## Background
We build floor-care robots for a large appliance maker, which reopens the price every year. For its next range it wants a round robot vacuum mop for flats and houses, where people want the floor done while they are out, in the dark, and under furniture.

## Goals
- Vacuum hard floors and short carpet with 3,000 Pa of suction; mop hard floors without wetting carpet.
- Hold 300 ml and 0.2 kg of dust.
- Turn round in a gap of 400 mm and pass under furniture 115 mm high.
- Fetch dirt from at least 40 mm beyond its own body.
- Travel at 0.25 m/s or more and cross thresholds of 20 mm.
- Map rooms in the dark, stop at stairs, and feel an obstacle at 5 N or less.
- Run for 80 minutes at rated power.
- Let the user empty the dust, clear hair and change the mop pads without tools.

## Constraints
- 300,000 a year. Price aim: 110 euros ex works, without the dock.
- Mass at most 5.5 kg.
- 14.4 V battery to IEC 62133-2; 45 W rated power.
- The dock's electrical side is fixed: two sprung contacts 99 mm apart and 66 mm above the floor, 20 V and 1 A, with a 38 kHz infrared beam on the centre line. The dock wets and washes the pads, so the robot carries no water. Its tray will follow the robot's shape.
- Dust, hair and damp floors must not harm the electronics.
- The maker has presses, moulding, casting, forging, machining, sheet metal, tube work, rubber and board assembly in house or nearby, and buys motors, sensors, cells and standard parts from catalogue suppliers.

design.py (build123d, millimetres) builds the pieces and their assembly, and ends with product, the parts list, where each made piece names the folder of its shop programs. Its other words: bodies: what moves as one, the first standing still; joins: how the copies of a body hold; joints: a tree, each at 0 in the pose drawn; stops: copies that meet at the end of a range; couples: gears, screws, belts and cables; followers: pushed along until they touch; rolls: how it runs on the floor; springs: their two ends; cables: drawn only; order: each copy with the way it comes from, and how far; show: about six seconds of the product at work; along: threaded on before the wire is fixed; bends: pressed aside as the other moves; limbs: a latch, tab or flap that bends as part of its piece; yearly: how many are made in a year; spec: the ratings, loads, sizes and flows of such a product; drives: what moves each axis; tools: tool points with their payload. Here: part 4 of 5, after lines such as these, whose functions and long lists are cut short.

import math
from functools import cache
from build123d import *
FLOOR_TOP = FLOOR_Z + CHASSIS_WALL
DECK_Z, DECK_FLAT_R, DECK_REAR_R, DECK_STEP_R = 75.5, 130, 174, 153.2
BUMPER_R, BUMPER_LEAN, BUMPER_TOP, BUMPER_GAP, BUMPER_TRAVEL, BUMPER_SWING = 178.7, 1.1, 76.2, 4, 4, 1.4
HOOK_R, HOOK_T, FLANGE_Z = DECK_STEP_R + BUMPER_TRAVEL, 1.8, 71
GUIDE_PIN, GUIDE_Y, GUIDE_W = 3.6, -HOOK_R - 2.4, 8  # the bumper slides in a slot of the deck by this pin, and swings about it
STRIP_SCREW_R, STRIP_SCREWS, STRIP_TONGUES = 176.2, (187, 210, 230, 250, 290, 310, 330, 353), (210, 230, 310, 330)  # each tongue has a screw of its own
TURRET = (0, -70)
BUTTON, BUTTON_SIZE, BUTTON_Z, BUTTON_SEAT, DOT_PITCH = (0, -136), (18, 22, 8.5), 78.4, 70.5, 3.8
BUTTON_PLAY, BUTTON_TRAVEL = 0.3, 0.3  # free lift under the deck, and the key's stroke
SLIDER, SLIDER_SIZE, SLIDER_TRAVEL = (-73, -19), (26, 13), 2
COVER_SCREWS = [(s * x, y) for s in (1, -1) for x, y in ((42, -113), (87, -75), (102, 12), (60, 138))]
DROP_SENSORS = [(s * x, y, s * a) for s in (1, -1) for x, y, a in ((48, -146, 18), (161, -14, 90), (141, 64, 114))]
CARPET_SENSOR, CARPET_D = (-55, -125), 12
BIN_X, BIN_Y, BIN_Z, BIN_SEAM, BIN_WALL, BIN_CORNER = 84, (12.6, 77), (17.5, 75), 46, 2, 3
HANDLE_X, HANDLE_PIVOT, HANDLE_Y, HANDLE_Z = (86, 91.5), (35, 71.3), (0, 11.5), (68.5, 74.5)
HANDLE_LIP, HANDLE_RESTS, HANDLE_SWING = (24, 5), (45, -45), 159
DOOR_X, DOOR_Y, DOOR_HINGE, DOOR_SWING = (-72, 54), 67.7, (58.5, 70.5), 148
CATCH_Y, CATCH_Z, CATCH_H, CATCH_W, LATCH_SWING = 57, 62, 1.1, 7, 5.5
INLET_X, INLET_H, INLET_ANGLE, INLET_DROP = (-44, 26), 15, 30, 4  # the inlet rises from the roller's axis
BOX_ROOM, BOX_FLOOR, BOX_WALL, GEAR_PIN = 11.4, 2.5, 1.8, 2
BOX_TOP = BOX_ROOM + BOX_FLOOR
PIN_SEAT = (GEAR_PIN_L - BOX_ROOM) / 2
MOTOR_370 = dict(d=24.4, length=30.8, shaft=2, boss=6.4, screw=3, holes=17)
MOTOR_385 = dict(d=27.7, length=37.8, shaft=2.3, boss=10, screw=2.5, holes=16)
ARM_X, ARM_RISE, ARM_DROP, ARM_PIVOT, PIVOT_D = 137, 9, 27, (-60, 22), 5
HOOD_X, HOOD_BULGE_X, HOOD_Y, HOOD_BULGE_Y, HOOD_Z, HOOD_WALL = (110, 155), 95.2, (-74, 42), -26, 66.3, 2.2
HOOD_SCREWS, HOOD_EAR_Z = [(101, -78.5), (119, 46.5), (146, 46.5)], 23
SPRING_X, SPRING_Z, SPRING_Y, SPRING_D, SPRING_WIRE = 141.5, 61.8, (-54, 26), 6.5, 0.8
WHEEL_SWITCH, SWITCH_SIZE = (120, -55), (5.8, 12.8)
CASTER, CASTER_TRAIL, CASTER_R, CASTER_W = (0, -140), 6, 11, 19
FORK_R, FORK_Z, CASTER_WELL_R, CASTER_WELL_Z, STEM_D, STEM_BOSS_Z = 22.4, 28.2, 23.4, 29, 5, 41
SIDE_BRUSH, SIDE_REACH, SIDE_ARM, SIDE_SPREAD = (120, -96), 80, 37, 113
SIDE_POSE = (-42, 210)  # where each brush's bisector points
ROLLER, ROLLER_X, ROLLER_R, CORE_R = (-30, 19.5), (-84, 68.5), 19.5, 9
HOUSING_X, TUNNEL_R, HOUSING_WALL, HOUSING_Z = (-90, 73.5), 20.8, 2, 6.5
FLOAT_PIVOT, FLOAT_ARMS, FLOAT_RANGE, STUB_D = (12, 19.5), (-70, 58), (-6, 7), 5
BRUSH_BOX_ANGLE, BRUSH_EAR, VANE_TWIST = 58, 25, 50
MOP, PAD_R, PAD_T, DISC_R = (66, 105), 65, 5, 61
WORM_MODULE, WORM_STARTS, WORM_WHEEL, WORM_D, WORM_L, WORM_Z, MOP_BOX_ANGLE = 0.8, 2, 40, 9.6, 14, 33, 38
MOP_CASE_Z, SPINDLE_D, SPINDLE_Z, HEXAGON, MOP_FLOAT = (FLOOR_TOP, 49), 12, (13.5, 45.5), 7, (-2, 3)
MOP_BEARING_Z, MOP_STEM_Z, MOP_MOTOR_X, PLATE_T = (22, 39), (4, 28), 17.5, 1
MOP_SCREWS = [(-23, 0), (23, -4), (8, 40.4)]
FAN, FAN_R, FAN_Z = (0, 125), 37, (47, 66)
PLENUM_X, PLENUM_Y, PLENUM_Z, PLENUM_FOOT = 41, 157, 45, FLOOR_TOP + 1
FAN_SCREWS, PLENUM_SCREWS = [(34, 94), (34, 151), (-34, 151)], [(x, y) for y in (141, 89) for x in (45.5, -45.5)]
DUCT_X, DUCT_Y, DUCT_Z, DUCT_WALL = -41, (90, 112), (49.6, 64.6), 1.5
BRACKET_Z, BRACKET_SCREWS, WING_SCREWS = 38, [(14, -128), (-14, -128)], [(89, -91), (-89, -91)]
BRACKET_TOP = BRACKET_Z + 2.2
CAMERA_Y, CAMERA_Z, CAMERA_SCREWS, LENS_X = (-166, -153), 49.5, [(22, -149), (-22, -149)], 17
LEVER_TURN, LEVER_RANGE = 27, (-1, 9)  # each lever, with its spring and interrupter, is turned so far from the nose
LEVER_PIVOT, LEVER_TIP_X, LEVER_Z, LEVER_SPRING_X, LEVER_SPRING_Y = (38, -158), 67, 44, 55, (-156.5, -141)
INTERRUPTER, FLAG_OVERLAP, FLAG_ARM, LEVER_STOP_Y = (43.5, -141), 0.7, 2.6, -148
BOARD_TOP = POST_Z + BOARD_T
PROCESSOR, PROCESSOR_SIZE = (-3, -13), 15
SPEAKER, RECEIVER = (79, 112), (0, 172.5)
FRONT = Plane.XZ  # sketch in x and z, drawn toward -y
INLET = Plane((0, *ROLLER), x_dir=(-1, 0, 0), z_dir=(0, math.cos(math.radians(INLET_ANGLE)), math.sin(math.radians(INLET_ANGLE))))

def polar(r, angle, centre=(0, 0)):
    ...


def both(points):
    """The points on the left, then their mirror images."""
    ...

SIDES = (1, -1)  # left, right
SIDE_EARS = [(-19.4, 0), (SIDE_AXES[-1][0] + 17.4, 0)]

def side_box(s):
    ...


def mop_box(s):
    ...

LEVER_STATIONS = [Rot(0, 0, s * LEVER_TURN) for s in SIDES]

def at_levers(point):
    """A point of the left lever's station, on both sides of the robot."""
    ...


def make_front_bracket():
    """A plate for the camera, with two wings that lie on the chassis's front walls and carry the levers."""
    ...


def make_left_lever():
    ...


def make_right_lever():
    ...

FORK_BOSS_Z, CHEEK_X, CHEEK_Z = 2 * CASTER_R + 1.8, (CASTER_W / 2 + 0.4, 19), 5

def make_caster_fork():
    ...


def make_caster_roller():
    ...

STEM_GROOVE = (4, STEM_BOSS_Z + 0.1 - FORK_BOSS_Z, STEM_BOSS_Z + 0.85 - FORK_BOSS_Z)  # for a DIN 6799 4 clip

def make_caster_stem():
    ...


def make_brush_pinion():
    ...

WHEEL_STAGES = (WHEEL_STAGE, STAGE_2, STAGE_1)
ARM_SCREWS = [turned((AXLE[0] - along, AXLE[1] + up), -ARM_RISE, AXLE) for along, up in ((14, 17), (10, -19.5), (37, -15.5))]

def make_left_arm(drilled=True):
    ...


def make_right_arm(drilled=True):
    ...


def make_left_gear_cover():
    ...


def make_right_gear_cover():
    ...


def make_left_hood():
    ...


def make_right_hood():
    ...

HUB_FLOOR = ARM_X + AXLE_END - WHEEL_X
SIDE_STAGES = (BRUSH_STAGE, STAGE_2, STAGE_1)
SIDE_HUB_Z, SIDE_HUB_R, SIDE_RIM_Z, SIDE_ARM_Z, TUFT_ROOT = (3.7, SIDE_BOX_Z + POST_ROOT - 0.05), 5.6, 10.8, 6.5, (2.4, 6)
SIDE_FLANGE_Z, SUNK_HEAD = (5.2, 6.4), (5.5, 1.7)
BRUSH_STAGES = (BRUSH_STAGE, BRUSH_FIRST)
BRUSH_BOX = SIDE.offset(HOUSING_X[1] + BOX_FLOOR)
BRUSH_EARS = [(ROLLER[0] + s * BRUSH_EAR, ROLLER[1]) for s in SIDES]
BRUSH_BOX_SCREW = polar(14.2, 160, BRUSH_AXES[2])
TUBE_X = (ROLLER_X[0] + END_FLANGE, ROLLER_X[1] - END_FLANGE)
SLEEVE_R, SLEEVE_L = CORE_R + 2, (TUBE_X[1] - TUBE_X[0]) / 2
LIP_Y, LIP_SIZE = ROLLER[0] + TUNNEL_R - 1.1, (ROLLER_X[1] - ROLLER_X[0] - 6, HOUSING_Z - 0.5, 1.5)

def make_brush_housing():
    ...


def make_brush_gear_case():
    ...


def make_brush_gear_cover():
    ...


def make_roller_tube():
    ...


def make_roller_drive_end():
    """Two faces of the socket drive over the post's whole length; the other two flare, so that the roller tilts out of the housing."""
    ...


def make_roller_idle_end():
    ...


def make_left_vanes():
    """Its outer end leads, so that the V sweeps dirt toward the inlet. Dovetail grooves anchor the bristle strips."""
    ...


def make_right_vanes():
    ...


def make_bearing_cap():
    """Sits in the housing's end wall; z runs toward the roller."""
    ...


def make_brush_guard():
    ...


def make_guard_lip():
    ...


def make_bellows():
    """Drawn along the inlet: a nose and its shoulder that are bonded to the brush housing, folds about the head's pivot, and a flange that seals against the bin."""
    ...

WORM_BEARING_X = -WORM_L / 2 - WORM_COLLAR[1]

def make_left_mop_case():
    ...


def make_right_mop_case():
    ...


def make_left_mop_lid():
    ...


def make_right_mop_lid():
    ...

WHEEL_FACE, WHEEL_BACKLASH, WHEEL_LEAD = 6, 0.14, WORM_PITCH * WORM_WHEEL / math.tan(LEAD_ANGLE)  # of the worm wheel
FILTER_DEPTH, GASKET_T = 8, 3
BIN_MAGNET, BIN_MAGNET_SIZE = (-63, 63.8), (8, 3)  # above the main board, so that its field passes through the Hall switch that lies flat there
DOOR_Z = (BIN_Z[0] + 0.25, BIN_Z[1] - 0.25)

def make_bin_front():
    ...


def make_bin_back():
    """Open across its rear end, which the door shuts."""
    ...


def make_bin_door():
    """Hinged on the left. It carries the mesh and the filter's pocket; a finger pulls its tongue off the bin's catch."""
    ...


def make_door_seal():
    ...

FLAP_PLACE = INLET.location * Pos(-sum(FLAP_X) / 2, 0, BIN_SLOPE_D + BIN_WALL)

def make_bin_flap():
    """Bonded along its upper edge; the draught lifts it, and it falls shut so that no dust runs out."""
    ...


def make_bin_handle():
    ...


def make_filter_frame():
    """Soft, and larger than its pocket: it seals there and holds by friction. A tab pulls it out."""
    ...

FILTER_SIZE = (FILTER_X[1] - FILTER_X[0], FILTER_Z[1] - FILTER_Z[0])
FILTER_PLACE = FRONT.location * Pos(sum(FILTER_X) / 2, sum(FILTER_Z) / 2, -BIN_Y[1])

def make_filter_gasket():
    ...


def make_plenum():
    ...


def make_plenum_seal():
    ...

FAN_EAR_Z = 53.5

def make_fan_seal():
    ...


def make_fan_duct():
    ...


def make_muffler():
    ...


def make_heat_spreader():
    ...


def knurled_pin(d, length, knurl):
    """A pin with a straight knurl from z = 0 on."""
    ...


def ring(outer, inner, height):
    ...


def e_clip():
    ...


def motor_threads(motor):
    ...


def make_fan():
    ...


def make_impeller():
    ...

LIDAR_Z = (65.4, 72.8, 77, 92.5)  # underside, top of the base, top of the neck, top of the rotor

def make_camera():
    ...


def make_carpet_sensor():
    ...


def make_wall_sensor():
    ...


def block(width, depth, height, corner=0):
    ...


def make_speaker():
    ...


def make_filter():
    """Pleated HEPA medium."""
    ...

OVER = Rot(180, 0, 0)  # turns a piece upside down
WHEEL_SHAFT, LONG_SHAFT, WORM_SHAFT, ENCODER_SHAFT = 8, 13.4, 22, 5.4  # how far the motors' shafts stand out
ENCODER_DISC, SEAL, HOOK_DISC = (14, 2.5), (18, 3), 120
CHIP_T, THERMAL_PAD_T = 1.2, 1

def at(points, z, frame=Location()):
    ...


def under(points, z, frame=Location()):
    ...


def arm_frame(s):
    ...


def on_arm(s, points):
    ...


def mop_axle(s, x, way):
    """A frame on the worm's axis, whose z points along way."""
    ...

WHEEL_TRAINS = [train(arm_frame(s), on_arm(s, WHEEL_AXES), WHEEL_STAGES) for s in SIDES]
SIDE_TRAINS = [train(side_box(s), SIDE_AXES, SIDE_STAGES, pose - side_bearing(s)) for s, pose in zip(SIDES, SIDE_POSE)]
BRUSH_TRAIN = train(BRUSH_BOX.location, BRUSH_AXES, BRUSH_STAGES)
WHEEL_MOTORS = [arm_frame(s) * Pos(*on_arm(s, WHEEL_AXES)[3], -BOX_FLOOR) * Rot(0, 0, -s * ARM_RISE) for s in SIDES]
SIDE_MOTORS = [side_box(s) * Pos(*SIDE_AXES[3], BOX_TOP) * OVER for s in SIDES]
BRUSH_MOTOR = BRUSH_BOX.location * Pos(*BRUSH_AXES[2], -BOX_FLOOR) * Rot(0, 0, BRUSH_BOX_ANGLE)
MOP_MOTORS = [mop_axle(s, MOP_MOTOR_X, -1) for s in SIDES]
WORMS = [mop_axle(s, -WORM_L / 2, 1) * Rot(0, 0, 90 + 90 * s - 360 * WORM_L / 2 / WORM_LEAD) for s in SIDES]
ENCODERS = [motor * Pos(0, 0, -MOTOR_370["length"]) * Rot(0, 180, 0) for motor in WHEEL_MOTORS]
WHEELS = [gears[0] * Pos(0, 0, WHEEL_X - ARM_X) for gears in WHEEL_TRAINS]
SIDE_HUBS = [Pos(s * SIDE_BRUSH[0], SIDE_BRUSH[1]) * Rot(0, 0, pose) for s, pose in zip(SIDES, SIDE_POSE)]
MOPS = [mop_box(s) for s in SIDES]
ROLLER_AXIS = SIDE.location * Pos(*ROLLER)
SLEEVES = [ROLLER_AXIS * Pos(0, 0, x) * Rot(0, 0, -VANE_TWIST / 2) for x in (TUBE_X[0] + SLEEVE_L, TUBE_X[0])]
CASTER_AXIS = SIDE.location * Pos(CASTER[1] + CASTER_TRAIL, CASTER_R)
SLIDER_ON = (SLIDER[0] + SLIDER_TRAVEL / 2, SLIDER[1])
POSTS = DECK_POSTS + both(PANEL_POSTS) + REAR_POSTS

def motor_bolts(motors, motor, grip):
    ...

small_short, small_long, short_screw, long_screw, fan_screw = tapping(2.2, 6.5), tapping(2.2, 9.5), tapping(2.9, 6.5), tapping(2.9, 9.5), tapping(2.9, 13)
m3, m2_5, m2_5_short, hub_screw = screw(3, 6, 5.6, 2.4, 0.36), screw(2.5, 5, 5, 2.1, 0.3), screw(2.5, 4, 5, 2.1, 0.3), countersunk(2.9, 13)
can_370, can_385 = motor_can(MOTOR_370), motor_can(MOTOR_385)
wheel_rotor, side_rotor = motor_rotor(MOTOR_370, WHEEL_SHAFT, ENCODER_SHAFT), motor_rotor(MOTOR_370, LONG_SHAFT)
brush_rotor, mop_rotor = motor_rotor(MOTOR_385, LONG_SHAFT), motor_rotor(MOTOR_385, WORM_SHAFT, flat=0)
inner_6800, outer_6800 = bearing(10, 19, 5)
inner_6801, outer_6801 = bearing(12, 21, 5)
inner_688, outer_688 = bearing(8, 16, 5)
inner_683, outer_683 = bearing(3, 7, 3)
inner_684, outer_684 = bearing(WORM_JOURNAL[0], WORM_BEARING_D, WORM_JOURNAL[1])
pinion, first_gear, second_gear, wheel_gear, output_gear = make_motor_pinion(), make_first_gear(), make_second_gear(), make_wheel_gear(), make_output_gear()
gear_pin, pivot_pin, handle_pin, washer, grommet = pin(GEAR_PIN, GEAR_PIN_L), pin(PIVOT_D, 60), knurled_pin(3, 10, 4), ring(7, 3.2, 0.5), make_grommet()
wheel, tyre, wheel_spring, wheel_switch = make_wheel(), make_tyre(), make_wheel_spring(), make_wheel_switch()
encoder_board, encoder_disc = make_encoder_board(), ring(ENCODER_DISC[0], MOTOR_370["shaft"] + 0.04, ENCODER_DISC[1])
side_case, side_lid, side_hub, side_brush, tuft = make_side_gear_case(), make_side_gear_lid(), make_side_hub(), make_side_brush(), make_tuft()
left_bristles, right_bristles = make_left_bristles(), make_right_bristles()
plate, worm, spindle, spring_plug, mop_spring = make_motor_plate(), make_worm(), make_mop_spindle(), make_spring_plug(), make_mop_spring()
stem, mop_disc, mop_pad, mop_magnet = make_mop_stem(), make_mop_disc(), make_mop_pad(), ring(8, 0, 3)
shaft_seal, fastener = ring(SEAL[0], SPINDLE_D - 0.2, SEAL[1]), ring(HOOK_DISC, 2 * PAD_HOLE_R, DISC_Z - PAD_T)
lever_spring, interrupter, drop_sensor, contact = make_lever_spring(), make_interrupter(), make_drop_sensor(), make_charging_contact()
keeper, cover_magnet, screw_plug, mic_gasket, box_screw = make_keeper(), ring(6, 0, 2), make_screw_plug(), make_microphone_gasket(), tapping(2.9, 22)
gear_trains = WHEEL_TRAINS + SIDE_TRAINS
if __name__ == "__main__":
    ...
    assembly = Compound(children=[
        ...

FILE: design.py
        Pos(*PROCESSOR, BOARD_TOP) * block(PROCESSOR_SIZE, PROCESSOR_SIZE, CHIP_T),  # Processor-1
        Pos(*PROCESSOR, BOARD_TOP + CHIP_T) * block(PROCESSOR_SIZE, PROCESSOR_SIZE, THERMAL_PAD_T),  # Thermal pad-1
        Pos(*PROCESSOR, BOARD_TOP + CHIP_T + THERMAL_PAD_T) * make_heat_spreader(),  # Heat spreader-1
        Pos(*SPEAKER, MOP_CASE_Z[1]) * Rot(0, 0, -90) * make_speaker(),  # Speaker-1
        *[Pos(x, y) * Rot(0, 0, a) * drop_sensor for x, y, a in DROP_SENSORS],  # Drop sensor
        Pos(*CARPET_SENSOR) * make_carpet_sensor(),  # Carpet sensor-1
        Location() * make_wall_sensor(),  # Wall sensor-1
        Location() * make_front_bracket(),  # Front bracket-1
        *[p * long_screw for p in at(BRACKET_SCREWS + WING_SCREWS, BRACKET_TOP)],  # Bracket screw
        Location() * make_camera(),  # Camera-1
        *[p * small_short for p in at(CAMERA_SCREWS, BRACKET_TOP + 1.6)],  # Camera screw
        LEVER_STATIONS[0] * make_left_lever(),  # Left lever-1
        LEVER_STATIONS[1] * make_right_lever(),  # Right lever-1
        *[p * washer for p in at(at_levers(LEVER_PIVOT), LEVER_Z + 3.3)],  # Lever washer
        *[p * short_screw for p in at(at_levers(LEVER_PIVOT), LEVER_Z + 3.8)],  # Lever screw
        *[p * FRONT.location * Pos(s * LEVER_SPRING_X, LEVER_Z, -LEVER_SPRING_Y[1]) * lever_spring for s, p in zip(SIDES, LEVER_STATIONS)],  # Lever spring
        *[p * Pos(s * INTERRUPTER[0], INTERRUPTER[1]) * interrupter for s, p in zip(SIDES, LEVER_STATIONS)],  # Interrupter
        Pos(*CASTER) * make_caster_fork(),  # Caster fork-1
        Pos(*CASTER, FORK_BOSS_Z) * make_caster_stem(),  # Caster stem-1
        Pos(*CASTER, FORK_BOSS_Z + STEM_GROOVE[1] + 0.02) * e_clip(),  # Caster clip-1
        CASTER_AXIS * make_caster_roller(),  # Caster roller-1
        CASTER_AXIS * Pos(0, 0, CHEEK_X[1]) * OVER * knurled_pin(3, 2 * CHEEK_X[1], 4),  # Caster axle-1
        Location() * make_left_hood(),  # Left hood-1
        Location() * make_right_hood(),  # Right hood-1
        *[p * long_screw for p in at(both(HOOD_SCREWS), HOOD_EAR_Z + HOOD_WALL)],  # Hood screw
        Location() * make_left_arm(),  # Left arm-1
        Location() * make_right_arm(),  # Right arm-1
        Location() * make_left_gear_cover(),  # Left gear cover-1
        Location() * make_right_gear_cover(),  # Right gear cover-1
        *[p * small_long for s in SIDES for p in at(on_arm(s, ARM_SCREWS), BOX_TOP - 1, arm_frame(s))],  # Gear cover screw
        *[p * pivot_pin for s in SIDES for p in at(on_arm(s, [ARM_PIVOT]), HOOD_BULGE_X - ARM_X, arm_frame(s))],  # Arm pivot
        *[p * wheel_spring for p in at(both([(SPRING_X, SPRING_Z)]), 2 - SPRING_Y[1], FRONT.location)],  # Wheel spring
        *[p * wheel_switch for p in at(both([WHEEL_SWITCH]), 0)],  # Wheel switch
        *[p * can_370 for p in WHEEL_MOTORS],  # Wheel motor
        *[g[3] * Pos(0, 0, -BOX_FLOOR) * wheel_rotor for g in WHEEL_TRAINS],  # Wheel rotor
        *[p * encoder_board for p in ENCODERS],  # Encoder board
        *[p * Pos(0, 0, ENCODER_SHAFT - ENCODER_DISC[1]) * encoder_disc for p in ENCODERS],  # Encoder magnet
        *[p * m3 for p in motor_bolts(WHEEL_MOTORS + SIDE_MOTORS, MOTOR_370, BOX_FLOOR)],  # Motor screw
        *[g[3] * pinion for g in gear_trains],  # Motor pinion
        *[g[2] * first_gear for g in gear_trains],  # First gear
        *[g[1] * second_gear for g in [*gear_trains, BRUSH_TRAIN]],  # Second gear
        *[p * Pos(0, 0, -PIN_SEAT) * gear_pin for g in [*gear_trains, BRUSH_TRAIN] for p in g[1:-1]],  # Gear pin
        *[g[0] * wheel_gear for g in WHEEL_TRAINS],  # Wheel gear
        *[g[0] * Pos(0, 0, -5) * inner_6800 for g in WHEEL_TRAINS],  # Wheel bearing inner
        *[g[0] * Pos(0, 0, -5) * outer_6800 for g in WHEEL_TRAINS],  # Wheel bearing outer
        *[p * wheel for p in WHEELS],  # Wheel
        *[p * tyre for p in WHEELS],  # Tyre
        *[p * Pos(0, 0, HUB_FLOOR - 2.2) * OVER * long_screw for p in WHEELS],  # Wheel screw
        *[side_box(s) * side_case for s in SIDES],  # Side gear case
        *[side_box(s) * side_lid for s in SIDES],  # Side gear lid
        *[p * small_long for s in SIDES for p in at(SIDE_EARS, BOX_TOP, side_box(s))],  # Side lid screw
        *[p * can_370 for p in SIDE_MOTORS],  # Side motor
        *[g[3] * Pos(0, 0, BOX_TOP) * OVER * side_rotor for g in SIDE_TRAINS],  # Side rotor
        *[g[0] * output_gear for g in [*SIDE_TRAINS, BRUSH_TRAIN]],  # Output gear
        *[p * side_hub for p in SIDE_HUBS],  # Side hub
        *[p * side_brush for p in SIDE_HUBS],  # Side brush
        *[p * hub_screw for p in under(both([SIDE_BRUSH]), SIDE_HUB_Z[0])],  # Side hub screw
        *[p * Rot(0, 0, s * SIDE_SPREAD / 2) * tuft for p in SIDE_HUBS for s in SIDES],  # Side tuft
        Location() * make_brush_housing(),  # Brush housing-1
        Location() * make_brush_gear_case(),  # Brush gear case-1
        Location() * make_brush_gear_cover(),  # Brush gear cover-1
        *[p * box_screw for p in at(BRUSH_EARS, BOX_TOP - 1, BRUSH_BOX.location)],  # Brush case screw
        BRUSH_BOX.location * Pos(*BRUSH_BOX_SCREW, BOX_TOP - 1) * small_long,  # Brush cover screw-1
        BRUSH_MOTOR * can_385,  # Brush motor-1
        BRUSH_TRAIN[2] * Pos(0, 0, -BOX_FLOOR) * brush_rotor,  # Brush rotor-1
        *[p * m2_5 for p in motor_bolts([BRUSH_MOTOR], MOTOR_385, BOX_FLOOR)],  # Brush motor screw
        BRUSH_TRAIN[2] * make_brush_pinion(),  # Brush pinion-1
        BRUSH_TRAIN[0] * Pos(0, 0, -5) * inner_688,  # Drive bearing inner-1
        BRUSH_TRAIN[0] * Pos(0, 0, -5) * outer_688,  # Drive bearing outer-1
        ROLLER_AXIS * Pos(0, 0, TUBE_X[0]) * make_roller_tube(),  # Roller tube-1
        ROLLER_AXIS * Pos(0, 0, TUBE_X[1]) * OVER * make_roller_drive_end(),  # Roller drive end-1
        ROLLER_AXIS * Pos(0, 0, TUBE_X[0]) * make_roller_idle_end(),  # Roller idle end-1
        SLEEVES[0] * make_left_vanes(),  # Left vanes-1
        SLEEVES[1] * make_right_vanes(),  # Right vanes-1
        *[SLEEVES[0] * Rot(0, 0, a) * left_bristles for a in (0, 180)],  # Left bristles
        *[SLEEVES[1] * Rot(0, 0, a) * right_bristles for a in (0, 180)],  # Right bristles
        ROLLER_AXIS * Pos(0, 0, TUBE_X[0] + 6) * OVER * knurled_pin(3, 12, 6),  # Roller pin-1
        ROLLER_AXIS * Pos(0, 0, HOUSING_X[0]) * make_bearing_cap(),  # Bearing cap-1
        ROLLER_AXIS * Pos(0, 0, HOUSING_X[0] + 2.4) * inner_683,  # Idle bearing inner-1
        ROLLER_AXIS * Pos(0, 0, HOUSING_X[0] + 2.4) * outer_683,  # Idle bearing outer-1
        Location() * make_brush_guard(),  # Brush guard-1
        FRONT.location * Pos(sum(ROLLER_X) / 2, HOUSING_Z - LIP_SIZE[1] / 2, -LIP_Y - LIP_SIZE[2] / 2) * make_guard_lip(),  # Guard lip-1
        INLET.location * make_bellows(),  # Bellows-1
        MOPS[0] * make_left_mop_case(),  # Left mop case-1
        MOPS[1] * make_right_mop_case(),  # Right mop case-1
        MOPS[0] * make_left_mop_lid(),  # Left mop lid-1
        MOPS[1] * make_right_mop_lid(),  # Right mop lid-1
        *[p * small_long for s in SIDES for p in at([(s * x, y) for x, y in MOP_SCREWS], WORM_Z + 2, mop_box(s))],  # Mop lid screw
        *[p * can_385 for p in MOP_MOTORS],  # Mop motor
        *[p * mop_rotor for p in MOP_MOTORS],  # Mop rotor
        *[p * plate for p in MOP_MOTORS],  # Motor plate
        *[p * m2_5_short for p in motor_bolts(MOP_MOTORS, MOTOR_385, PLATE_T)],  # Mop motor screw
        *[p * worm for p in WORMS],  # Worm
        *[mop_axle(s, WORM_BEARING_X, -1) * inner_684 for s in SIDES],  # Worm bearing inner
        *[mop_axle(s, WORM_BEARING_X, -1) * outer_684 for s in SIDES],  # Worm bearing outer
        *[p * spindle for p in MOPS],  # Mop spindle
        *[p * Pos(0, 0, z) * inner_6801 for p in MOPS for z in MOP_BEARING_Z],  # Mop bearing inner
        *[p * Pos(0, 0, z) * outer_6801 for p in MOPS for z in MOP_BEARING_Z],  # Mop bearing outer
        *[p * Pos(0, 0, MOP_BEARING_Z[0] - 1.6 - SEAL[1]) * shaft_seal for p in MOPS],  # Shaft seal
        *[p * Pos(0, 0, SPINDLE_Z[1]) * spring_plug for p in MOPS],  # Spring plug
        *[p * Pos(0, 0, MOP_STEM_Z[1] + 3) * mop_spring for p in MOPS],  # Mop spring
        *[p * Pos(0, 0, MOP_STEM_Z[1]) * mop_magnet for p in MOPS],  # Mop magnet
        *[p * Pos(0, 0, MOP_STEM_Z[0]) * stem for p in MOPS],  # Mop stem
        *[p * mop_disc for p in MOPS],  # Mop disc
        *[p * Pos(0, 0, PAD_T) * fastener for p in MOPS],  # Pad fastener
        *[p * mop_pad for p in MOPS],  # Mop pad
        Location() * make_bin_front(),  # Bin front-1
        Location() * make_bin_back(),  # Bin back-1
        FLAP_PLACE * make_bin_flap(),  # Bin flap-1
        Location() * make_bin_handle(),  # Bin handle-1
        *[Plane((s * (HANDLE_X[1] - 10), *HANDLE_PIVOT), z_dir=(s, 0, 0)).location * handle_pin for s in SIDES],  # Handle pin
        FRONT.location * Pos(*BIN_MAGNET, -BIN_Y[0] - BIN_MAGNET_SIZE[1]) * ring(BIN_MAGNET_SIZE[0], 0, BIN_MAGNET_SIZE[1]),  # Bin magnet-1
        Location() * make_bin_door(),  # Bin door-1
        FRONT.location * Pos(0, 0, -DOOR_Y) * make_door_seal(),  # Door seal-1
        *[Plane((*DOOR_HINGE, z), z_dir=(0, 0, s)).location * handle_pin for s, z in zip(SIDES, DOOR_Z)],  # Door pin
        FILTER_PLACE * Pos(0, 0, FILTER_DEPTH - 0.3) * block(FILTER_SIZE[0] - 1, FILTER_SIZE[1] - 1, 0.3, 3),  # Mesh screen-1
        Location() * make_filter_frame(),  # Filter frame-1
        FILTER_PLACE * make_filter(),  # Filter-1
        FILTER_PLACE * Pos(0, 0, -GASKET_T) * make_filter_gasket(),  # Filter gasket-1
        Location() * make_plenum(),  # Plenum-1
        Pos(0, 0, FLOOR_TOP) * make_plenum_seal(),  # Plenum seal-1
        *[p * long_screw for p in at(PLENUM_SCREWS, HOOD_EAR_Z + 2.2)],  # Plenum screw
        Pos(*FAN, PLENUM_Z) * make_fan_seal(),  # Fan seal-1
        Location() * make_fan(),  # Fan housing-1
        Pos(*FAN) * make_impeller(),  # Fan impeller-1
        *[p * grommet for p in at(FAN_SCREWS, FAN_EAR_Z)],  # Fan grommet
        *[p * fan_screw for p in at(FAN_SCREWS, FAN_EAR_Z + 3.5)],  # Fan screw
        Location() * make_fan_duct(),  # Fan duct-1
        Pos(-90, sum(DUCT_Y) / 2, DUCT_Z[0] + DUCT_WALL) * make_muffler(),  # Muffler-1
    ])


# ---------------------------------------------------------------- the product

WHITE, BLACK, GREY, NATURAL = "white plastic", "black plastic", "dark grey plastic", "#e8e4d8 plastic"
ACETAL, NYLON, FILLED = "acetal (POM)", "PA6", "PA6-GF30"
UP, DOWN, AHEAD, BEHIND, LEFT, RIGHT = [0, 0, 1], [0, 0, -1], [0, -1, 0], [0, 1, 0], [1, 0, 0], [-1, 0, 0]
HANDS = [(1, 1, "Left", "left"), (2, -1, "Right", "right")]  # copy number, sign of x, and names


def made(material, finish, *names, **more):
    return {name: {"folder": name.lower().replace(" ", "_"), "material": material, "finish": finish, **more} for name in names}


def bought(what, *names, **more):
    return {name: {"bought": what, **more} for name in names}


def unit(what, fixed, moving, grams, finish=BLACK, material="ABS", **more):
    """A bought unit that moves."""
    return {**bought(what, fixed, grams=grams[0], finish=finish, material=material, **more), **bought(what, moving, grams=grams[1], finish=finish, material=material)}


def motor(what, kind, size, grams):
    return unit(what, f"{kind} motor", f"{kind} rotor", grams, "zinc steel", "steel DC01", threads=motor_threads(size))


def one(*names):
    return [f"{name}-1" for name in names]


def nth(k, *names, each=1):
    """The k-th copy of each name, or the k-th set of so many."""
    return [f"{name}-{n}" for name in names for n in range((k - 1) * each + 1, k * each + 1)]


def every(name, count):
    return nth(1, name, each=count)


def put(copies, way=None, travel=30, **more):
    return {"put": copies if isinstance(copies, list) else [copies], **({"from": way, "travel": travel} if way else {}), **more}


def group(name, *steps):
    return {"group": name, "steps": list(steps)}


def spot(place, *offset):
    return [round(v, 3) for v in (place * Pos(*(offset or (0, 0, 0)))).position]


def heading(place):
    return [round(v, 5) for v in place.z_axis.direction]


def against(way):
    return [-v for v in way]


def hinge(name, on, place, axis=None, **more):
    return {"name": name, "type": "hinge", "on": on, "moves": name, "at": spot(place), "axis": axis or heading(place), **more}


def slide(name, on, place, axis, travel, **more):
    return {"name": name, "type": "slide", "on": on, "moves": name, "at": spot(place), "axis": axis, "range": list(travel), **more}


PIECES = {
    **made("PC-ABS", GREY, "Chassis", "Brush housing", "Brush guard", "Plenum"),
    **made("PC-ABS", "light grey plastic", "Mop disc"),
    **made("PC-ABS", WHITE, "Deck", "Top cover", "Bumper", "Bumper strip", "Bottom cover", "Left panel", "Right panel", "Rear wall", "Bin handle", "Bin door"),
    **made("PC", WHITE, "Turret guard", "Turret cap", "Button"),
    **made("PC", BLACK, "Lidar band", "Front bezel", "Left window", "Right window", "Rear strip"),
    **made("PC", "#26282a plastic", "Front pane"),  # smoked, and clear to the camera
    **made("PC", "clear", "Bin front", "Bin back"),
    **made("ABS", "#c9cacc plastic", "Trim ring"),
    **made("ABS", "#c0281e plastic", "Power slider"),
    **made("ABS", "#dcdcdc plastic", "Side hub"),
    **made("ABS", GREY, "Wheel", "Roller tube", "Roller drive end", "Roller idle end", "Bearing cap"),
    **made(FILLED, BLACK, "Left hood", "Right hood", "Side gear case", "Side gear lid", "Brush gear case", "Brush gear cover"),
    **made("zinc", "zinc", "Front bracket", "Wheel gear"),
    **made(FILLED, BLACK, "Left arm", "Right arm", "Left gear cover", "Right gear cover", "Left mop case", "Right mop case", "Left mop lid", "Right mop lid"),
    **made(ACETAL, WHITE, "Motor pinion", "Brush pinion", "Second gear", "Mop spindle", "Spring plug", "Left lever", "Right lever"),
    **made(NYLON, NATURAL, "First gear", "Output gear"),
    **made(NYLON, WHITE, "Caster fork"),
    **made(NYLON, GREY, "Caster roller"),
    **made("TPE", "black rubber", "Tyre", "Filter frame"),
    **made("TPE", "#dcdcdc rubber", "Side brush", "Screw plug"),
    **made("rubber EPDM", "dark grey rubber", "Left vanes", "Right vanes", "Guard lip", "Bellows", "Bin flap", "Fan duct"),
    **made("foam", "black foam", "Battery pad", "Microphone gasket", "Filter gasket", "Door seal", "Plenum seal", "Fan seal", "Muffler"),
    **made("fabric", "light grey fabric", "Mop pad"),
    **made("brass C260", "nickel", "Charging contact"),
    **made("brass C360", "brass", "Worm"),
    **made("steel DC01", "zinc steel", "Keeper", "Motor plate"),
    **made("cold-heading steel C10C", "zinc steel", "Caster stem"),
    **made("stainless steel 430", "stainless steel", "Mop stem"),
    **made("aluminium 5052-H32", "aluminium", "Heat spreader"),
    **made("spring steel", "steel", "Wheel spring", "Lever spring"),
    **made("stainless steel 304", "stainless steel", "Mop spring"),
    **made("FR4", "green plastic", "Main board", "Vision board", "Microphone board", "Encoder board"),
    **bought("TAPPING 2.2x6.5", "Lidar screw", "Guard screw", "Board screw", "Camera screw"),
    **bought("TAPPING 2.2x9.5", "Strip screw", "Gear cover screw", "Side lid screw", "Brush cover screw", "Mop lid screw"),
    **bought("TAPPING 2.9x6.5", "Lever screw"),
    **bought("TAPPING 2.9x9.5", "Bottom screw", "Deck screw", "Post screw", "Bracket screw", "Hood screw", "Wheel screw", "Plenum screw"),
    **bought("TAPPING 2.9x13", "Fan screw"),
    **bought("TAPPING 2.9x22", "Brush case screw"),
    **bought("countersunk tapping screw ISO 7050 2.9 x 13", "Side hub screw", grams=0.5, finish="stainless steel", material="stainless steel 304",
             threads=[{"male": True, "d": 2.9, "pitch": -1.1, "from": [0, 0, -SUNK_HEAD[1]], "to": [0, 0, -13]}]),
    **bought("ISO7045 M3x6", "Motor screw"),
    **bought("ISO7045 M2.5x5", "Brush motor screw"),
    **bought("ISO7045 M2.5x4", "Mop motor screw"),
    **bought("ISO7089 M3", "Lever washer"),
    **bought("DIN6799 4", "Caster clip"),
    **bought("ISO2338 2x14", "Gear pin"),
    **bought("pin 3 x 10, knurled at one end", "Handle pin", "Door pin", grams=0.5, finish="stainless steel", material="stainless steel 304"),
    **bought("pin 3 x 12, knurled at one end", "Roller pin", grams=0.6, finish="stainless steel", material="stainless steel 304"),
    **bought("pin 3 x 38, knurled at one end", "Caster axle", grams=2.1, finish="stainless steel", material="stainless steel 304"),
    **bought("ISO2338 5x60", "Arm pivot"),
    **bought("BEARING 6800", "Wheel bearing inner", "Wheel bearing outer"),
    **bought("BEARING 6801", "Mop bearing inner", "Mop bearing outer"),
    **bought("BEARING 688", "Drive bearing inner", "Drive bearing outer"),
    **bought("BEARING 683", "Idle bearing inner", "Idle bearing outer"),
    **bought("BEARING 684", "Worm bearing inner", "Worm bearing outer"),
    **bought("MAGNET 6x2", "Cover magnet"),
    **bought("MAGNET 8x3", "Mop magnet", "Bin magnet"),
    **motor("brushed DC motor 370, 12 V 3 W, double shaft", "Wheel", MOTOR_370, (36, 16)),
    **motor("brushed DC motor 370, 12 V 2 W", "Side", MOTOR_370, (36, 15)),
    **motor("brushed DC motor 385, 14.4 V 10 W", "Brush", MOTOR_385, (52, 23)),
    **motor("brushed DC motor 385, 14.4 V 10 W, 4500 rpm, long shaft", "Mop", MOTOR_385, (52, 24)),
    **unit("brushless suction fan motor 14.4 V 25 W, 3000 Pa, with volute and driver", "Fan housing", "Fan impeller", (150, 20), material="PBT-GF30"),
    **unit("time-of-flight lidar 5 V 1.5 W with its own motor", "Lidar base", "Lidar head", (125, 45)),
    **unit("tactile switch 6 x 6 x 5", "Key switch", "Key plunger", (0.2, 0.1)),
    **unit("slide switch 9 x 3.6 x 3.5 with detent, 30 V 0.1 A", "Power switch", "Power switch toggle", (0.4, 0.05)),
    **bought("lithium-ion battery pack 4S2P 18650, 14.4 V 5.2 Ah, with protection circuit and thermistor", "Battery", grams=420, finish="blue plastic", material="PVC"),
    **bought("camera and obstacle sensor module 3.3 V 0.8 W", "Camera", grams=28, finish=BLACK, material="ABS"),
    **bought("infrared drop sensor 3.3 V, clip-in", "Drop sensor", grams=3, finish=BLACK, material="PC"),
    **bought("ultrasonic carpet sensor 300 kHz 3.3 V", "Carpet sensor", grams=3, finish=BLACK, material="ABS"),
    **bought("infrared wall distance sensor 3.3 V", "Wall sensor", grams=3, finish=BLACK, material="ABS"),
    **bought("infrared receiver 38 kHz 3.3 V", "Dock receiver", grams=1, finish=BLACK, material="PC"),
    **bought("slotted photo interrupter 3.3 V", "Interrupter", grams=0.6, finish=BLACK, material="PC"),
    **bought("lever microswitch 30 V 0.1 A", "Wheel switch", grams=1, finish=BLACK, material="PBT-GF30"),
    **bought("box speaker 4 ohm 2 W", "Speaker", grams=16, finish=BLACK, material="ABS"),
    **bought("vision processor with memory, BGA 15 x 15, 1.2 W", "Processor", grams=0.7, finish=BLACK, material="bakelite"),
    **bought("adhesive thermal pad 15 x 15 x 1", "Thermal pad", grams=0.6, finish="grey rubber", material="silicone"),
    **bought("ferrite encoder ring magnet 14 x 2.5, 12 poles", "Encoder magnet", grams=1.4, finish=BLACK, material="PA6"),
    **bought("rotary shaft seal 12 x 18 x 3 NBR", "Shaft seal", grams=1, finish="black rubber", material="rubber NBR"),
    **bought("anti-vibration grommet 3 x 6 x 2 with a spacer sleeve", "Fan grommet", grams=0.3, finish="black rubber", material="rubber EPDM"),
    **bought("nylon bristle tuft", "Side tuft", grams=0.5, finish="#ececec plastic", material="PA6", flexible=True),
    **bought("nylon bristle strip with a dovetail foot, right-hand twist", "Left bristles", grams=1.6, finish=WHITE, material="PA6", flexible=True),
    **bought("nylon bristle strip with a dovetail foot, left-hand twist", "Right bristles", grams=1.6, finish=WHITE, material="PA6", flexible=True),
    **bought("hook-and-loop disc 120 mm, adhesive hook side", "Pad fastener", grams=7, finish="grey fabric", material="fabric"),
    **bought("nylon filter mesh 60", "Mesh screen", grams=0.6, finish="grey fabric", material="fabric"),
    **bought("pleated HEPA filter pack 106 x 36 x 6", "Filter", grams=5, finish="white paper", material="card"),
}

BODIES = {"frame": one("Chassis")}
JOINTS, JOINS, COUPLES, STOPS, SPRINGS, DRIVES, FOLLOWERS = [], [], [], [], [], [], []


def join(kind, first, *others):
    JOINS.extend([first, other, kind] for other in others)


def turning(name, on, place, copies, axis=None, **more):
    BODIES[name] = copies
    JOINTS.append(hinge(name, on, place, axis, **more))


def sliding(name, on, place, copies, axis, travel, stops=(), **more):
    BODIES[name] = copies
    JOINTS.append(slide(name, on, place, axis, travel, **more))
    STOPS.extend({"joint": name, "at": end, "between": pair} for end, pair in zip(travel, stops))


def geared(name, on, places, stages, shafts):
    """A spur train from the driven joint to its motor; each shaft lists its gear first."""
    names = [name, *[f"{name} gear {k}" for k in range(1, len(stages))], f"{name} rotor"]
    for body, place, copies in zip(names, places, shafts):
        turning(body, on, place, copies)
    for k, (_, pinion, wheel) in enumerate(stages):
        COUPLES.append({"follows": names[k + 1], "drive": names[k], "ratio": -wheel / pinion, "between": [shafts[k + 1][0], shafts[k][0]]})


def drive(joint, by, rated, peak, rpm):
    DRIVES.append({"joint": joint, "by": by, "rated": rated, "peak": peak, "speed": 6 * rpm, "brake": False})

for k, s, Side, side in HANDS:
    arm, hood, case, lid, lever = one(f"{Side} arm", f"{Side} hood", f"{Side} mop case", f"{Side} mop lid", f"{Side} lever")
    # wheel module
    turning(f"{side} arm", "frame", Pos(s * ARM_X, *ARM_PIVOT), [arm, f"{Side} gear cover-1", *nth(k, "Wheel motor", "Encoder board", "Wheel bearing outer"), *nth(k, "Gear pin", "Motor screw", each=2),
            *nth(k, "Gear cover screw", each=3)], RIGHT, range=[0, ARM_DROP], lifted=True)
    STOPS += [{"joint": f"{side} arm", "at": 0, "between": [arm, hood]}, {"joint": f"{side} arm", "at": ARM_DROP, "between": [arm, "Chassis-1"]}]
    SPRINGS.append({"copy": f"Wheel spring-{k}", "from": ["frame", [s * SPRING_X, SPRING_Y[1] - 2, SPRING_Z]], "to": [f"{side} arm", [s * SPRING_X, SPRING_Y[0] + 2, SPRING_Z]]})
    geared(f"{side} wheel", f"{side} arm", WHEEL_TRAINS[k - 1], WHEEL_STAGES,
           [nth(k, "Wheel gear", "Wheel bearing inner", "Wheel", "Tyre", "Wheel screw"), nth(k, "Second gear"), nth(k, "First gear"), nth(k, "Motor pinion", "Wheel rotor", "Encoder magnet")])
    drive(f"{side} wheel", nth(k, "Wheel motor", "Wheel rotor"), 0.15, 0.6, 80)
    join("press", arm, *nth(k, "Gear pin", each=2))
    join("glue", arm, f"Wheel bearing outer-{k}")
    join("press", hood, f"Arm pivot-{k}")
    join("glue", hood, f"Wheel switch-{k}")
    join("press", *nth(k, "Wheel rotor", "Motor pinion"))
    join("glue", *nth(k, "Wheel rotor", "Encoder magnet"))
    join("press", *nth(k, "Wheel gear", "Wheel bearing inner"))
    join("solder", *nth(k, "Encoder board", "Wheel motor"))
    join("overmould", *nth(k, "Tyre", "Wheel"))
    # side brush
    geared(f"{side} brush", "frame", SIDE_TRAINS[k - 1], SIDE_STAGES,
           [[*nth(k, "Output gear", "Side hub", "Side brush", "Side hub screw"), *nth(k, "Side tuft", each=2)], nth(k + 2, "Second gear"), nth(k + 2, "First gear"), [f"Motor pinion-{k + 2}", f"Side rotor-{k}"]])
    drive(f"{side} brush", nth(k, "Side motor", "Side rotor"), 0.03, 0.15, 150)
    join("press", f"Side gear case-{k}", *nth(k + 2, "Gear pin", each=2))
    join("press", f"Side rotor-{k}", f"Motor pinion-{k + 2}")
    join("overmould", *nth(k, "Side brush", "Side hub"))
    join("glue", f"Side brush-{k}", *nth(k, "Side tuft", each=2))
    # mop
    turning(f"{side} mop", "frame", MOPS[k - 1] * Pos(0, 0, WORM_Z), [*nth(k, "Mop spindle", "Spring plug", "Mop spring"), *nth(k, "Mop bearing inner", each=2)])
    turning(f"{side} mop rotor", "frame", WORMS[k - 1], nth(k, "Worm", "Mop rotor", "Worm bearing inner"))
    COUPLES.append({"follows": f"{side} mop rotor", "drive": f"{side} mop", "ratio": s * WORM_WHEEL / WORM_STARTS, "between": nth(k, "Worm", "Mop spindle")})
    sliding(f"{side} pad", f"{side} mop", MOPS[k - 1] * Pos(0, 0, SPINDLE_Z[0]), nth(k, "Mop stem", "Mop disc", "Mop magnet", "Pad fastener", "Mop pad"), UP, MOP_FLOAT,
            [nth(k, "Mop magnet", "Mop spindle"), nth(k, "Mop disc", "Mop spindle")], lifted=True, holds_by="load")
    SPRINGS.append({"copy": f"Mop spring-{k}", "from": [f"{side} mop", [s * MOP[0], MOP[1], SPINDLE_Z[1] - 3]], "to": [f"{side} pad", [s * MOP[0], MOP[1], MOP_STEM_Z[1] + 3]]})
    drive(f"{side} mop", nth(k, "Mop motor", "Mop rotor"), 0.2, 0.6, 180)
    join("press", case, f"Shaft seal-{k}", f"Mop bearing outer-{2 * k - 1}")
    join("press", lid, f"Mop bearing outer-{2 * k}")
    join("press", f"Mop spindle-{k}", *nth(k, "Mop bearing inner", each=2))
    join("weld", *nth(k, "Mop spindle", "Spring plug"))
    join("press", *nth(k, "Worm", "Mop rotor", "Worm bearing inner"))
    join("overmould", *nth(k, "Mop disc", "Mop stem"))
    join("magnet", *nth(k, "Mop magnet", "Mop stem"))  # a pull takes the disc off; the magnet stays in the spindle
    join("glue", *nth(k, "Mop disc", "Pad fastener"))
    join("sew", *nth(k, "Mop pad", "Pad fastener"))  # the pad clings to the hooks and peels off for washing
    # bumper lever
    station = LEVER_STATIONS[k - 1]
    turning(f"{side} lever", "frame", station * Pos(s * LEVER_PIVOT[0], LEVER_PIVOT[1], LEVER_Z), [lever], [0, 0, s], range=list(LEVER_RANGE))
    STOPS.append({"joint": f"{side} lever", "at": LEVER_RANGE[0], "between": [lever, "Front bracket-1"]})
    FOLLOWERS.append({"joint": f"{side} lever", "between": [lever, "Bumper-1"], "toward": -1})
    SPRINGS.append({"copy": f"Lever spring-{k}", "from": ["frame", spot(station, s * LEVER_SPRING_X, LEVER_SPRING_Y[1], LEVER_Z)],
                    "to": [f"{side} lever", spot(station, s * LEVER_SPRING_X, LEVER_SPRING_Y[0], LEVER_Z)]})

# main brush
BRISTLES = nth(1, "Left bristles", "Right bristles", each=2)
turning("brush head", "frame", Pos(0, *FLOAT_PIVOT), [*one("Brush housing", "Brush gear case", "Brush gear cover", "Brush cover screw", "Brush motor", "Drive bearing outer", "Bearing cap", "Idle bearing outer",
        "Brush guard", "Guard lip"), *nth(1, "Brush case screw", "Brush motor screw", each=2), "Gear pin-9"], LEFT, range=list(FLOAT_RANGE), lifted=True, holds_by="load")
STOPS += [{"joint": "brush head", "at": end, "between": one("Brush housing", stop)} for end, stop in zip(FLOAT_RANGE, ("Chassis", "Bottom cover"))]
geared("main brush", "brush head", BRUSH_TRAIN, BRUSH_STAGES, [["Output gear-3", *one("Drive bearing inner", "Roller tube", "Roller drive end", "Roller idle end", "Left vanes", "Right vanes", "Roller pin",
       "Idle bearing inner"), *BRISTLES], ["Second gear-5"], one("Brush pinion", "Brush rotor")])
drive("main brush", one("Brush motor", "Brush rotor"), 0.06, 0.25, 1200)
join("press", "Brush gear case-1", "Gear pin-9")
join("glue", *one("Brush gear case", "Drive bearing outer"))
join("press", "Output gear-3", "Drive bearing inner-1")
join("press", *one("Brush rotor", "Brush pinion"))
join("press", *one("Roller pin", "Roller idle end", "Idle bearing inner"))
join("glue", *one("Bearing cap", "Idle bearing outer"))
join("glue", *one("Brush guard", "Guard lip"))
join("glue", *one("Roller tube", "Roller drive end", "Roller idle end", "Left vanes", "Right vanes"))
join("glue", "Left vanes-1", *BRISTLES[:2])
join("glue", "Right vanes-1", *BRISTLES[2:])
join("snap", *one("Brush guard", "Brush housing"))  # pulls off from one end with about 25 N, to take the roller out
# fan, lidar and caster
turning("fan", "frame", Pos(*FAN, FAN_Z[1]), one("Fan impeller"))
turning("lidar", "frame", Pos(*TURRET, LIDAR_Z[1]), one("Lidar head"))
drive("fan", one("Fan housing", "Fan impeller"), 0.01, 0.02, 18000)
drive("lidar", one("Lidar base", "Lidar head"), 0.005, 0.01, 300)
turning("caster", "frame", Pos(*CASTER, CASTER_WELL_Z), one("Caster fork", "Caster stem", "Caster clip", "Caster axle"))
turning("caster roller", "caster", CASTER_AXIS, one("Caster roller"))
join("press", *one("Caster fork", "Caster stem", "Caster axle"))
join("snap", *one("Caster clip", "Caster stem"))
# what a hand or an obstacle moves
# The bumper gives straight back, which trips both levers, and swings about its guide pin until its hook meets the deck when it is hit from one side, which trips one.
BODIES["bumper"] = [*one("Bumper", "Bumper strip", "Front bezel", "Front pane", "Left window", "Right window"), *every("Strip screw", len(STRIP_SCREWS))]
JOINTS.append({**slide("bumper", "frame", Pos(0, GUIDE_Y, FLANGE_Z - 1), BEHIND, (0, BUMPER_TRAVEL)), "type": "turn-slide", "about": UP,
               "range": {"slide": [0, BUMPER_TRAVEL], "turn": [-BUMPER_SWING, BUMPER_SWING]}})
STOPS += [{"joint": "bumper.slide", "at": end, "between": one("Bumper", "Deck")} for end in (0, BUMPER_TRAVEL)]
sliding("button", "frame", Pos(*BUTTON, BUTTON_Z), one("Button", "Key plunger"), DOWN, (-BUTTON_PLAY, BUTTON_TRAVEL), [one("Button", "Deck"), one("Key plunger", "Key switch")], holds_by=one("Key plunger", "Key switch"))
sliding("top cover", "frame", Pos(0, 0, DECK_Z), ["Top cover-1", *every("Cover magnet", 6)], UP, (0, 160), loose=True)  # it sticks to the keepers by its magnets
sliding("power slider", "frame", Pos(*SLIDER_ON, DECK_Z), one("Power slider", "Power switch toggle"), RIGHT, (0, SLIDER_TRAVEL), [one("Power switch toggle", "Power switch")] * 2,
        holds_by=one("Power switch toggle", "Power switch"))
sliding("bin", "frame", Pos(0, BIN_SEAM, BIN_Z[0]), [*one("Bin front", "Bin back", "Bin magnet", "Bin flap"), *nth(1, "Handle pin", "Door pin", each=2)], UP, (0, 90), loose=True, after={"top cover": 160})
BIN_OUT = {"top cover": 160, "bin": 90}
turning("door", "bin", Pos(*DOOR_HINGE, sum(DOOR_Z) / 2), one("Bin door", "Door seal", "Mesh screen"), DOWN, range=[0, DOOR_SWING], after={**BIN_OUT, "latch": LATCH_SWING}, holds_by=one("Bin door", "Bin back"))
sliding("filter", "door", FILTER_PLACE, one("Filter frame", "Filter", "Filter gasket"), BEHIND, (0, 20), loose=True, after=BIN_OUT)
turning("handle", "bin", Pos(0, *HANDLE_PIVOT), one("Bin handle"), RIGHT, range=[0, HANDLE_SWING], after={"top cover": 160}, holds_by="hand")
STOPS.append({"joint": "handle", "at": 0, "between": one("Bin handle", "Bin front")})
join("press", *one("Power slider", "Power switch toggle"))
join("glue", *one("Bumper", "Front bezel", "Left window", "Right window"))
join("glue", *one("Front bezel", "Front pane"))
join("glue", "Top cover-1", *every("Cover magnet", 6))
join("weld", *one("Bin front", "Bin back"))
join("press", "Bin front-1", *every("Handle pin", 2))
join("glue", *one("Bin front", "Bin magnet", "Bin flap"))
join("press", "Bin back-1", *every("Door pin", 2))
join("glue", *one("Bin door", "Door seal", "Mesh screen"))
join("glue", *one("Filter frame", "Filter", "Filter gasket"))
# on the frame
join("snap", "Chassis-1", *every("Drop sensor", 6))
join("glue", *one("Chassis", "Bellows", "Carpet sensor", "Plenum seal"))
join("glue", *one("Bellows", "Brush housing"))  # its nose moves with the brush head
join("glue", "Front bracket-1", *every("Interrupter", 2))
join("glue", *one("Right hood", "Wall sensor"))
join("glue", *one("Left mop lid", "Speaker"))
join("glue", *one("Rear wall", "Rear strip", "Dock receiver"))
join("glue", "Rear strip-1", *every("Charging contact", 2))
join("glue", "Deck-1", *every("Keeper", 6))
join("press", "Turret guard-1", *every("Screw plug", 4))
join("weld", *one("Lidar band", "Turret guard"))
join("glue", *one("Turret cap", "Lidar band", "Trim ring"), *every("Microphone gasket", 3))
join("glue", "Microphone board-1", *every("Microphone gasket", 3))
join("solder", *one("Main board", "Key switch", "Power switch"))
join("solder", *one("Vision board", "Processor"))
join("glue", *one("Thermal pad", "Processor", "Heat spreader"))
join("glue", *one("Bottom cover", "Battery pad"))
join("glue", *one("Plenum", "Fan seal"))
join("press", *one("Fan housing", "Fan duct"), *every("Fan grommet", 3))
join("glue", *one("Fan duct", "Muffler"))


def wheel_module(k, s, Side, side):
    out, inward = [s, 0, 0], [-s, 0, 0]
    return group(
        f"{side} wheel module",
        put(f"{Side} arm-1"), put(nth(k, "Wheel bearing outer", "Wheel bearing inner"), out), put(nth(k, "Gear pin", each=2), out),
        put(nth(k, "Wheel motor", "Wheel rotor"), inward, 50), put(nth(k, "Motor screw", each=2), out), put(nth(k, "Encoder board"), inward), put(nth(k, "Encoder magnet"), inward),
        put(nth(k, "Motor pinion"), out), put(nth(k, "Wheel gear"), out, 40), put(nth(k, "First gear"), out), put(nth(k, "Second gear"), out),
        put(f"{Side} gear cover-1", out), put(nth(k, "Gear cover screw", each=3), out),
        group(f"{side} wheel", put(nth(k, "Wheel")), put(nth(k, "Tyre"), in_place="poured")),  # the tyre is the mould's second shot
        put(f"@{side} wheel", inward, 45), put(nth(k, "Wheel screw"), inward, 40),
        put(f"{Side} hood-1", UP, 70), put(nth(k, "Arm pivot"), out, 70), put(nth(k, "Wheel switch"), UP), put(nth(k, "Wheel spring"), UP))


def side_drive(k, s, Side, side):
    return group(
        f"{side} brush drive",
        put(nth(k, "Side gear case")), put(nth(k + 2, "Gear pin", each=2), UP), put(nth(k, "Output gear"), UP, 40), put(nth(k + 2, "First gear"), UP), put(nth(k + 2, "Second gear"), UP),
        group(f"{side} brush motor", put(nth(k, "Side gear lid")), put(nth(k, "Side motor", "Side rotor"), UP), put(nth(k + 2, "Motor screw", each=2), DOWN), put(nth(k + 2, "Motor pinion"), DOWN)),
        put(f"@{side} brush motor", UP))


def mop_drive(k, s, Side, side):
    shaft = heading(MOP_MOTORS[k - 1])
    return group(
        f"{side} mop drive",
        put(f"{Side} mop case-1"), put(nth(k, "Shaft seal"), DOWN), put(nth(2 * k - 1, "Mop bearing outer", "Mop bearing inner"), UP),
        group(f"{side} mop motor", put(nth(k, "Mop motor", "Mop rotor")), put(nth(k, "Motor plate"), shaft), put(nth(k, "Mop motor screw", each=2), shaft), put(nth(k, "Worm"), shaft),
              put(nth(k, "Worm bearing outer", "Worm bearing inner"), shaft)),
        put(f"@{side} mop motor", UP, 40), put(nth(k, "Mop spindle"), UP, 40, lead=round(WHEEL_LEAD, 1), at=spot(MOPS[k - 1])),
        put(nth(2 * k, "Mop bearing outer", "Mop bearing inner"), UP), put(nth(k, "Mop magnet"), UP), put(nth(k, "Mop spring"), UP), put(nth(k, "Spring plug"), UP), put(f"{Side} mop lid-1", UP))


def tools_of(k, s, Side, side):
    """The side brush and the mop disc, which the user fits."""
    tufts = [put(copy, [*polar(1, SIDE_POSE[k - 1] + turn * SIDE_SPREAD / 2), 0]) for copy, turn in zip(nth(k, "Side tuft", each=2), SIDES)]
    return [group(f"{side} side brush", put(nth(k, "Side hub")), put(nth(k, "Side brush"), in_place="poured"), *tufts),  # the rubber is the mould's second shot
            put(f"@{side} side brush", DOWN), put(nth(k, "Side hub screw"), DOWN),
            group(f"{side} mop disc", put(nth(k, "Mop disc")), put(nth(k, "Mop stem"), UP), put(nth(k, "Pad fastener"), DOWN), put(nth(k, "Mop pad"), DOWN)), put(f"@{side} mop disc", DOWN, 40)]


INLET_WAY = [0, *polar(1, INLET_ANGLE)]
ORDER = [
    put("Chassis-1"), put(every("Drop sensor", 6), UP, 60), put("Carpet sensor-1", UP, 60),
    group("caster", put("Caster fork-1"), put("Caster stem-1", DOWN, 45), put("Caster roller-1", DOWN), put("Caster axle-1", LEFT, 50)), put("@caster", DOWN, 50), put("Caster clip-1", path=[[-9, 0, 0], [0, 0, 40]]),
    *[step for hand in HANDS for step in (side_drive(*hand), put(f"@{hand[3]} brush drive", UP, 70), wheel_module(*hand), put(f"@{hand[3]} wheel module", UP, 80),
                                          mop_drive(*hand), put(f"@{hand[3]} mop drive", UP, 70))],
    put(every("Side lid screw", 4), UP, 50), put(every("Hood screw", 6), UP, 60), put(every("Mop lid screw", 6), UP, 50), put("Wall sensor-1", RIGHT), put("Speaker-1", UP),
    put("Plenum seal-1", UP, 60), put("Plenum-1", UP, 60), put(every("Plenum screw", 4), UP, 60), put("Fan seal-1", UP),
    group("fan", put(one("Fan housing", "Fan impeller")), put(every("Fan grommet", 3), UP), group("duct", put("Fan duct-1"), put("Muffler-1", RIGHT, 90)), put("@duct", RIGHT)),
    put("@fan", UP), put(every("Fan screw", 3), UP),
    group("brush head",
          put("Brush housing-1"),
          group("roller", put("Roller tube-1"), put("Left vanes-1", LEFT, 90), put("Right vanes-1", RIGHT, 90),
                *[put(copy, [s, 0, 0], 80, lead=round(s * SLEEVE_L * 360 / VANE_TWIST, 1), at=spot(ROLLER_AXIS)) for copy, s in zip(BRISTLES, (1, 1, -1, -1))],
                put("Roller drive end-1", LEFT), put("Roller idle end-1", RIGHT), put("Roller pin-1", RIGHT),
                group("cap", put("Bearing cap-1"), put(one("Idle bearing outer", "Idle bearing inner"), LEFT)), put("@cap", RIGHT)),
          put("@roller", DOWN, 50),
          group("brush drive", put("Brush gear case-1"), put(one("Drive bearing outer", "Drive bearing inner"), LEFT), put("Gear pin-9", LEFT), put(one("Brush motor", "Brush rotor"), RIGHT),
                put(every("Brush motor screw", 2), LEFT), put("Brush pinion-1", LEFT), put("Output gear-3", LEFT, 40), put("Second gear-5", LEFT), put("Brush gear cover-1", LEFT), put("Brush cover screw-1", LEFT)),
          put("@brush drive", LEFT, 60), put(every("Brush case screw", 2), LEFT)),
    put("@brush head", DOWN, 80), put("Bellows-1", path=[[round(40 * v, 2) for v in INLET_WAY], [0, 0, 60]]),
    group("front bracket", put("Front bracket-1"), put(every("Interrupter", 2), UP), put("Camera-1", UP), put(every("Camera screw", 2), UP), put(one("Left lever", "Right lever"), UP),
          put(every("Lever washer", 2), UP), put(every("Lever screw", 2), UP), put(every("Lever spring", 2), UP)),
    put("@front bracket", UP, 50), put(every("Bracket screw", 4), UP, 50),
    group("main board", put("Main board-1"), put(one("Key switch", "Key plunger"), UP), put(one("Power switch", "Power switch toggle"), UP)), put("@main board", UP),
    group("vision board", put("Vision board-1"), put("Processor-1", UP), put("Thermal pad-1", UP), put("Heat spreader-1", UP)), put("@vision board", UP), put(every("Board screw", 7), UP),
    group("rear wall", put("Rear wall-1"), put("Dock receiver-1", UP), put("Rear strip-1", UP), put(every("Charging contact", 2), AHEAD)), put("@rear wall", BEHIND, 60),
    put("Left panel-1", LEFT, 40), put("Right panel-1", RIGHT, 40), put("Button-1", UP), put("Power slider-1", UP),
    group("deck", put("Deck-1"), put(every("Keeper", 6), UP)), put("@deck", UP, 40), put(every("Deck screw", 2), UP), put(every("Post screw", len(POSTS)), DOWN, 70),
    put(one("Lidar base", "Lidar head"), UP, 40), put(every("Lidar screw", 4), UP),
    group("turret", put("Turret guard-1"), put("Lidar band-1", UP),
          group("turret cap", put("Turret cap-1"), put("Trim ring-1", UP), put(every("Microphone gasket", 3), DOWN), put("Microphone board-1", DOWN)), put("@turret cap", UP)),
    put("@turret", UP, 40), put(every("Guard screw", 4), UP, 40), put(every("Screw plug", 4), UP, 40),
    group("bumper", put("Bumper-1"), put("Front bezel-1", BEHIND), put("Front pane-1", AHEAD), put("Left window-1", RIGHT), put("Right window-1", LEFT)), put("@bumper", UP, 80),
    put("Bumper strip-1", DOWN), put(every("Strip screw", len(STRIP_SCREWS)), DOWN),
    put("Battery-1", DOWN, 60), group("bottom cover", put("Bottom cover-1"), put("Battery pad-1", UP)), put("@bottom cover", DOWN), put(every("Bottom screw", len(COVER_SCREWS)), DOWN),
    group("guard", put("Brush guard-1"), put("Guard lip-1", DOWN)), put("@guard", DOWN),
    *[step for hand in HANDS for step in tools_of(*hand)],
    group("bin", put("Bin front-1"), put("Bin magnet-1", AHEAD), put("Bin flap-1", BEHIND, 50), put("Bin back-1", BEHIND), put("Bin handle-1", UP), put("Handle pin-1", LEFT), put("Handle pin-2", RIGHT),
          group("door", put("Bin door-1"), put("Mesh screen-1", BEHIND), put("Door seal-1", AHEAD)), put("@door", BEHIND), put("Door pin-1", DOWN), put("Door pin-2", UP),
          group("filter", put("Filter frame-1"), put("Filter-1", AHEAD), put("Filter gasket-1", BEHIND)), put("@filter", BEHIND)),
    put("@bin", UP, 90),
    group("top cover", put("Top cover-1"), put(every("Cover magnet", 6), DOWN)), put("@top cover", UP, 40),
]


def cleaning(seconds, roll, **more):
    turns = {"lidar": 600, "fan": -1500, "main brush": 900, "left brush": -420, "right brush": 420, "left mop": -480, "right mop": 480}
    return {"roll": roll, **{joint: rate * seconds for joint, rate in turns.items()}, **more}


SHOW = [
    {"move": {"button": BUTTON_TRAVEL}, "seconds": 0.3},
    {"move": cleaning(0.7, 0, button=0), "seconds": 0.7},
    {"move": cleaning(1.8, 140), "seconds": 1.1, "steady": True},
    {"move": cleaning(2.1, 180, **{"bumper.turn": BUMPER_SWING}), "seconds": 0.3, "steady": True},
    {"move": cleaning(2.4, 220, **{"bumper.turn": 0}), "seconds": 0.3, "steady": True},
    {"move": cleaning(3.2, 320), "seconds": 0.8, "steady": True},
    {"move": cleaning(3.6, 330, **{"bumper.slide": BUMPER_TRAVEL}), "seconds": 0.4, "steady": True},
    {"move": cleaning(4, 320, caster=180, **{"bumper.slide": 0}), "seconds": 0.4, "steady": True},
    {"move": cleaning(6, 100), "seconds": 2, "steady": True},
]

# Supply and signals. Every lead has a keyed plug at its socket; there is no stop button, the red slider cuts the supply.
#   PACK   14.4 V (16.8 full), 3.1 A rated, 7 A peak   battery, "battery" lead, 8 A fuse, switched by the slider through a MOSFET
#   DOCK   20 V, 1 A                                   rear contacts, "charge" leads, charger on the main board, which starts by itself on a flat pack
#   5 V    1.5 A                                       step-down on the main board: lidar, and by "link" the vision board; the controller switches both off to sleep
#   3.3 V  0.2 A                                       regulator on the main board: controller, encoders and sensors
#   wheel motors (1.2 A peak)      a DRV8870 bridge each, "wheel" lead, which also serves the encoder board and the drop switch
#   side, mop and brush motors     a low-side MOSFET with shunt and diode each (0.6, 1.5 and 2 A peak): "side", "mop" and "brush" leads
#   fan (1.8 A)                    its own driver; supply, speed command and tachometer by the "fan" lead
#   lidar                          serial port, "lidar" lead
#   drop and carpet sensors        analogue inputs: "front", "drop" and "carpet" leads
#   wall sensor                    I2C bus, "wall" lead
#   interrupters, dock receiver    digital inputs: "bump" and "dock" leads
#   camera, microphones, speaker   vision board: flat cable, the lead behind the lidar, and "speaker" lead
# The 12 V motors run on a pulsed rail. The controller passes the lidar's scans on to the vision processor by "link".
PLUG_LEVEL = BOARD_TOP + 2.4


def cable(d, finish, points, start, end=None, body="frame", aside=0):
    """A lead that leaves along start, and runs so far beside the points; its last point lies on body."""
    ways = [Vector(start), *[(Vector(b) - a).normalized() + (Vector(c) - b).normalized() for a, b, c in zip(points, points[1:], points[2:])], Vector(end) if end else Vector(points[-1]) - points[-2]]
    across, through = Vector(-start[1], start[0]) if any(start[:2]) else Vector(LEFT), []
    for point, way in zip(points, map(Vector.normalized, ways)):
        across = (across - way * across.dot(way)).normalized()
        through.append(["frame", [round(v, 2) for v in across * aside + point], [round(v, 3) for v in way]])
    through[-1][0] = body
    return {"d": d, "finish": finish, "through": through}
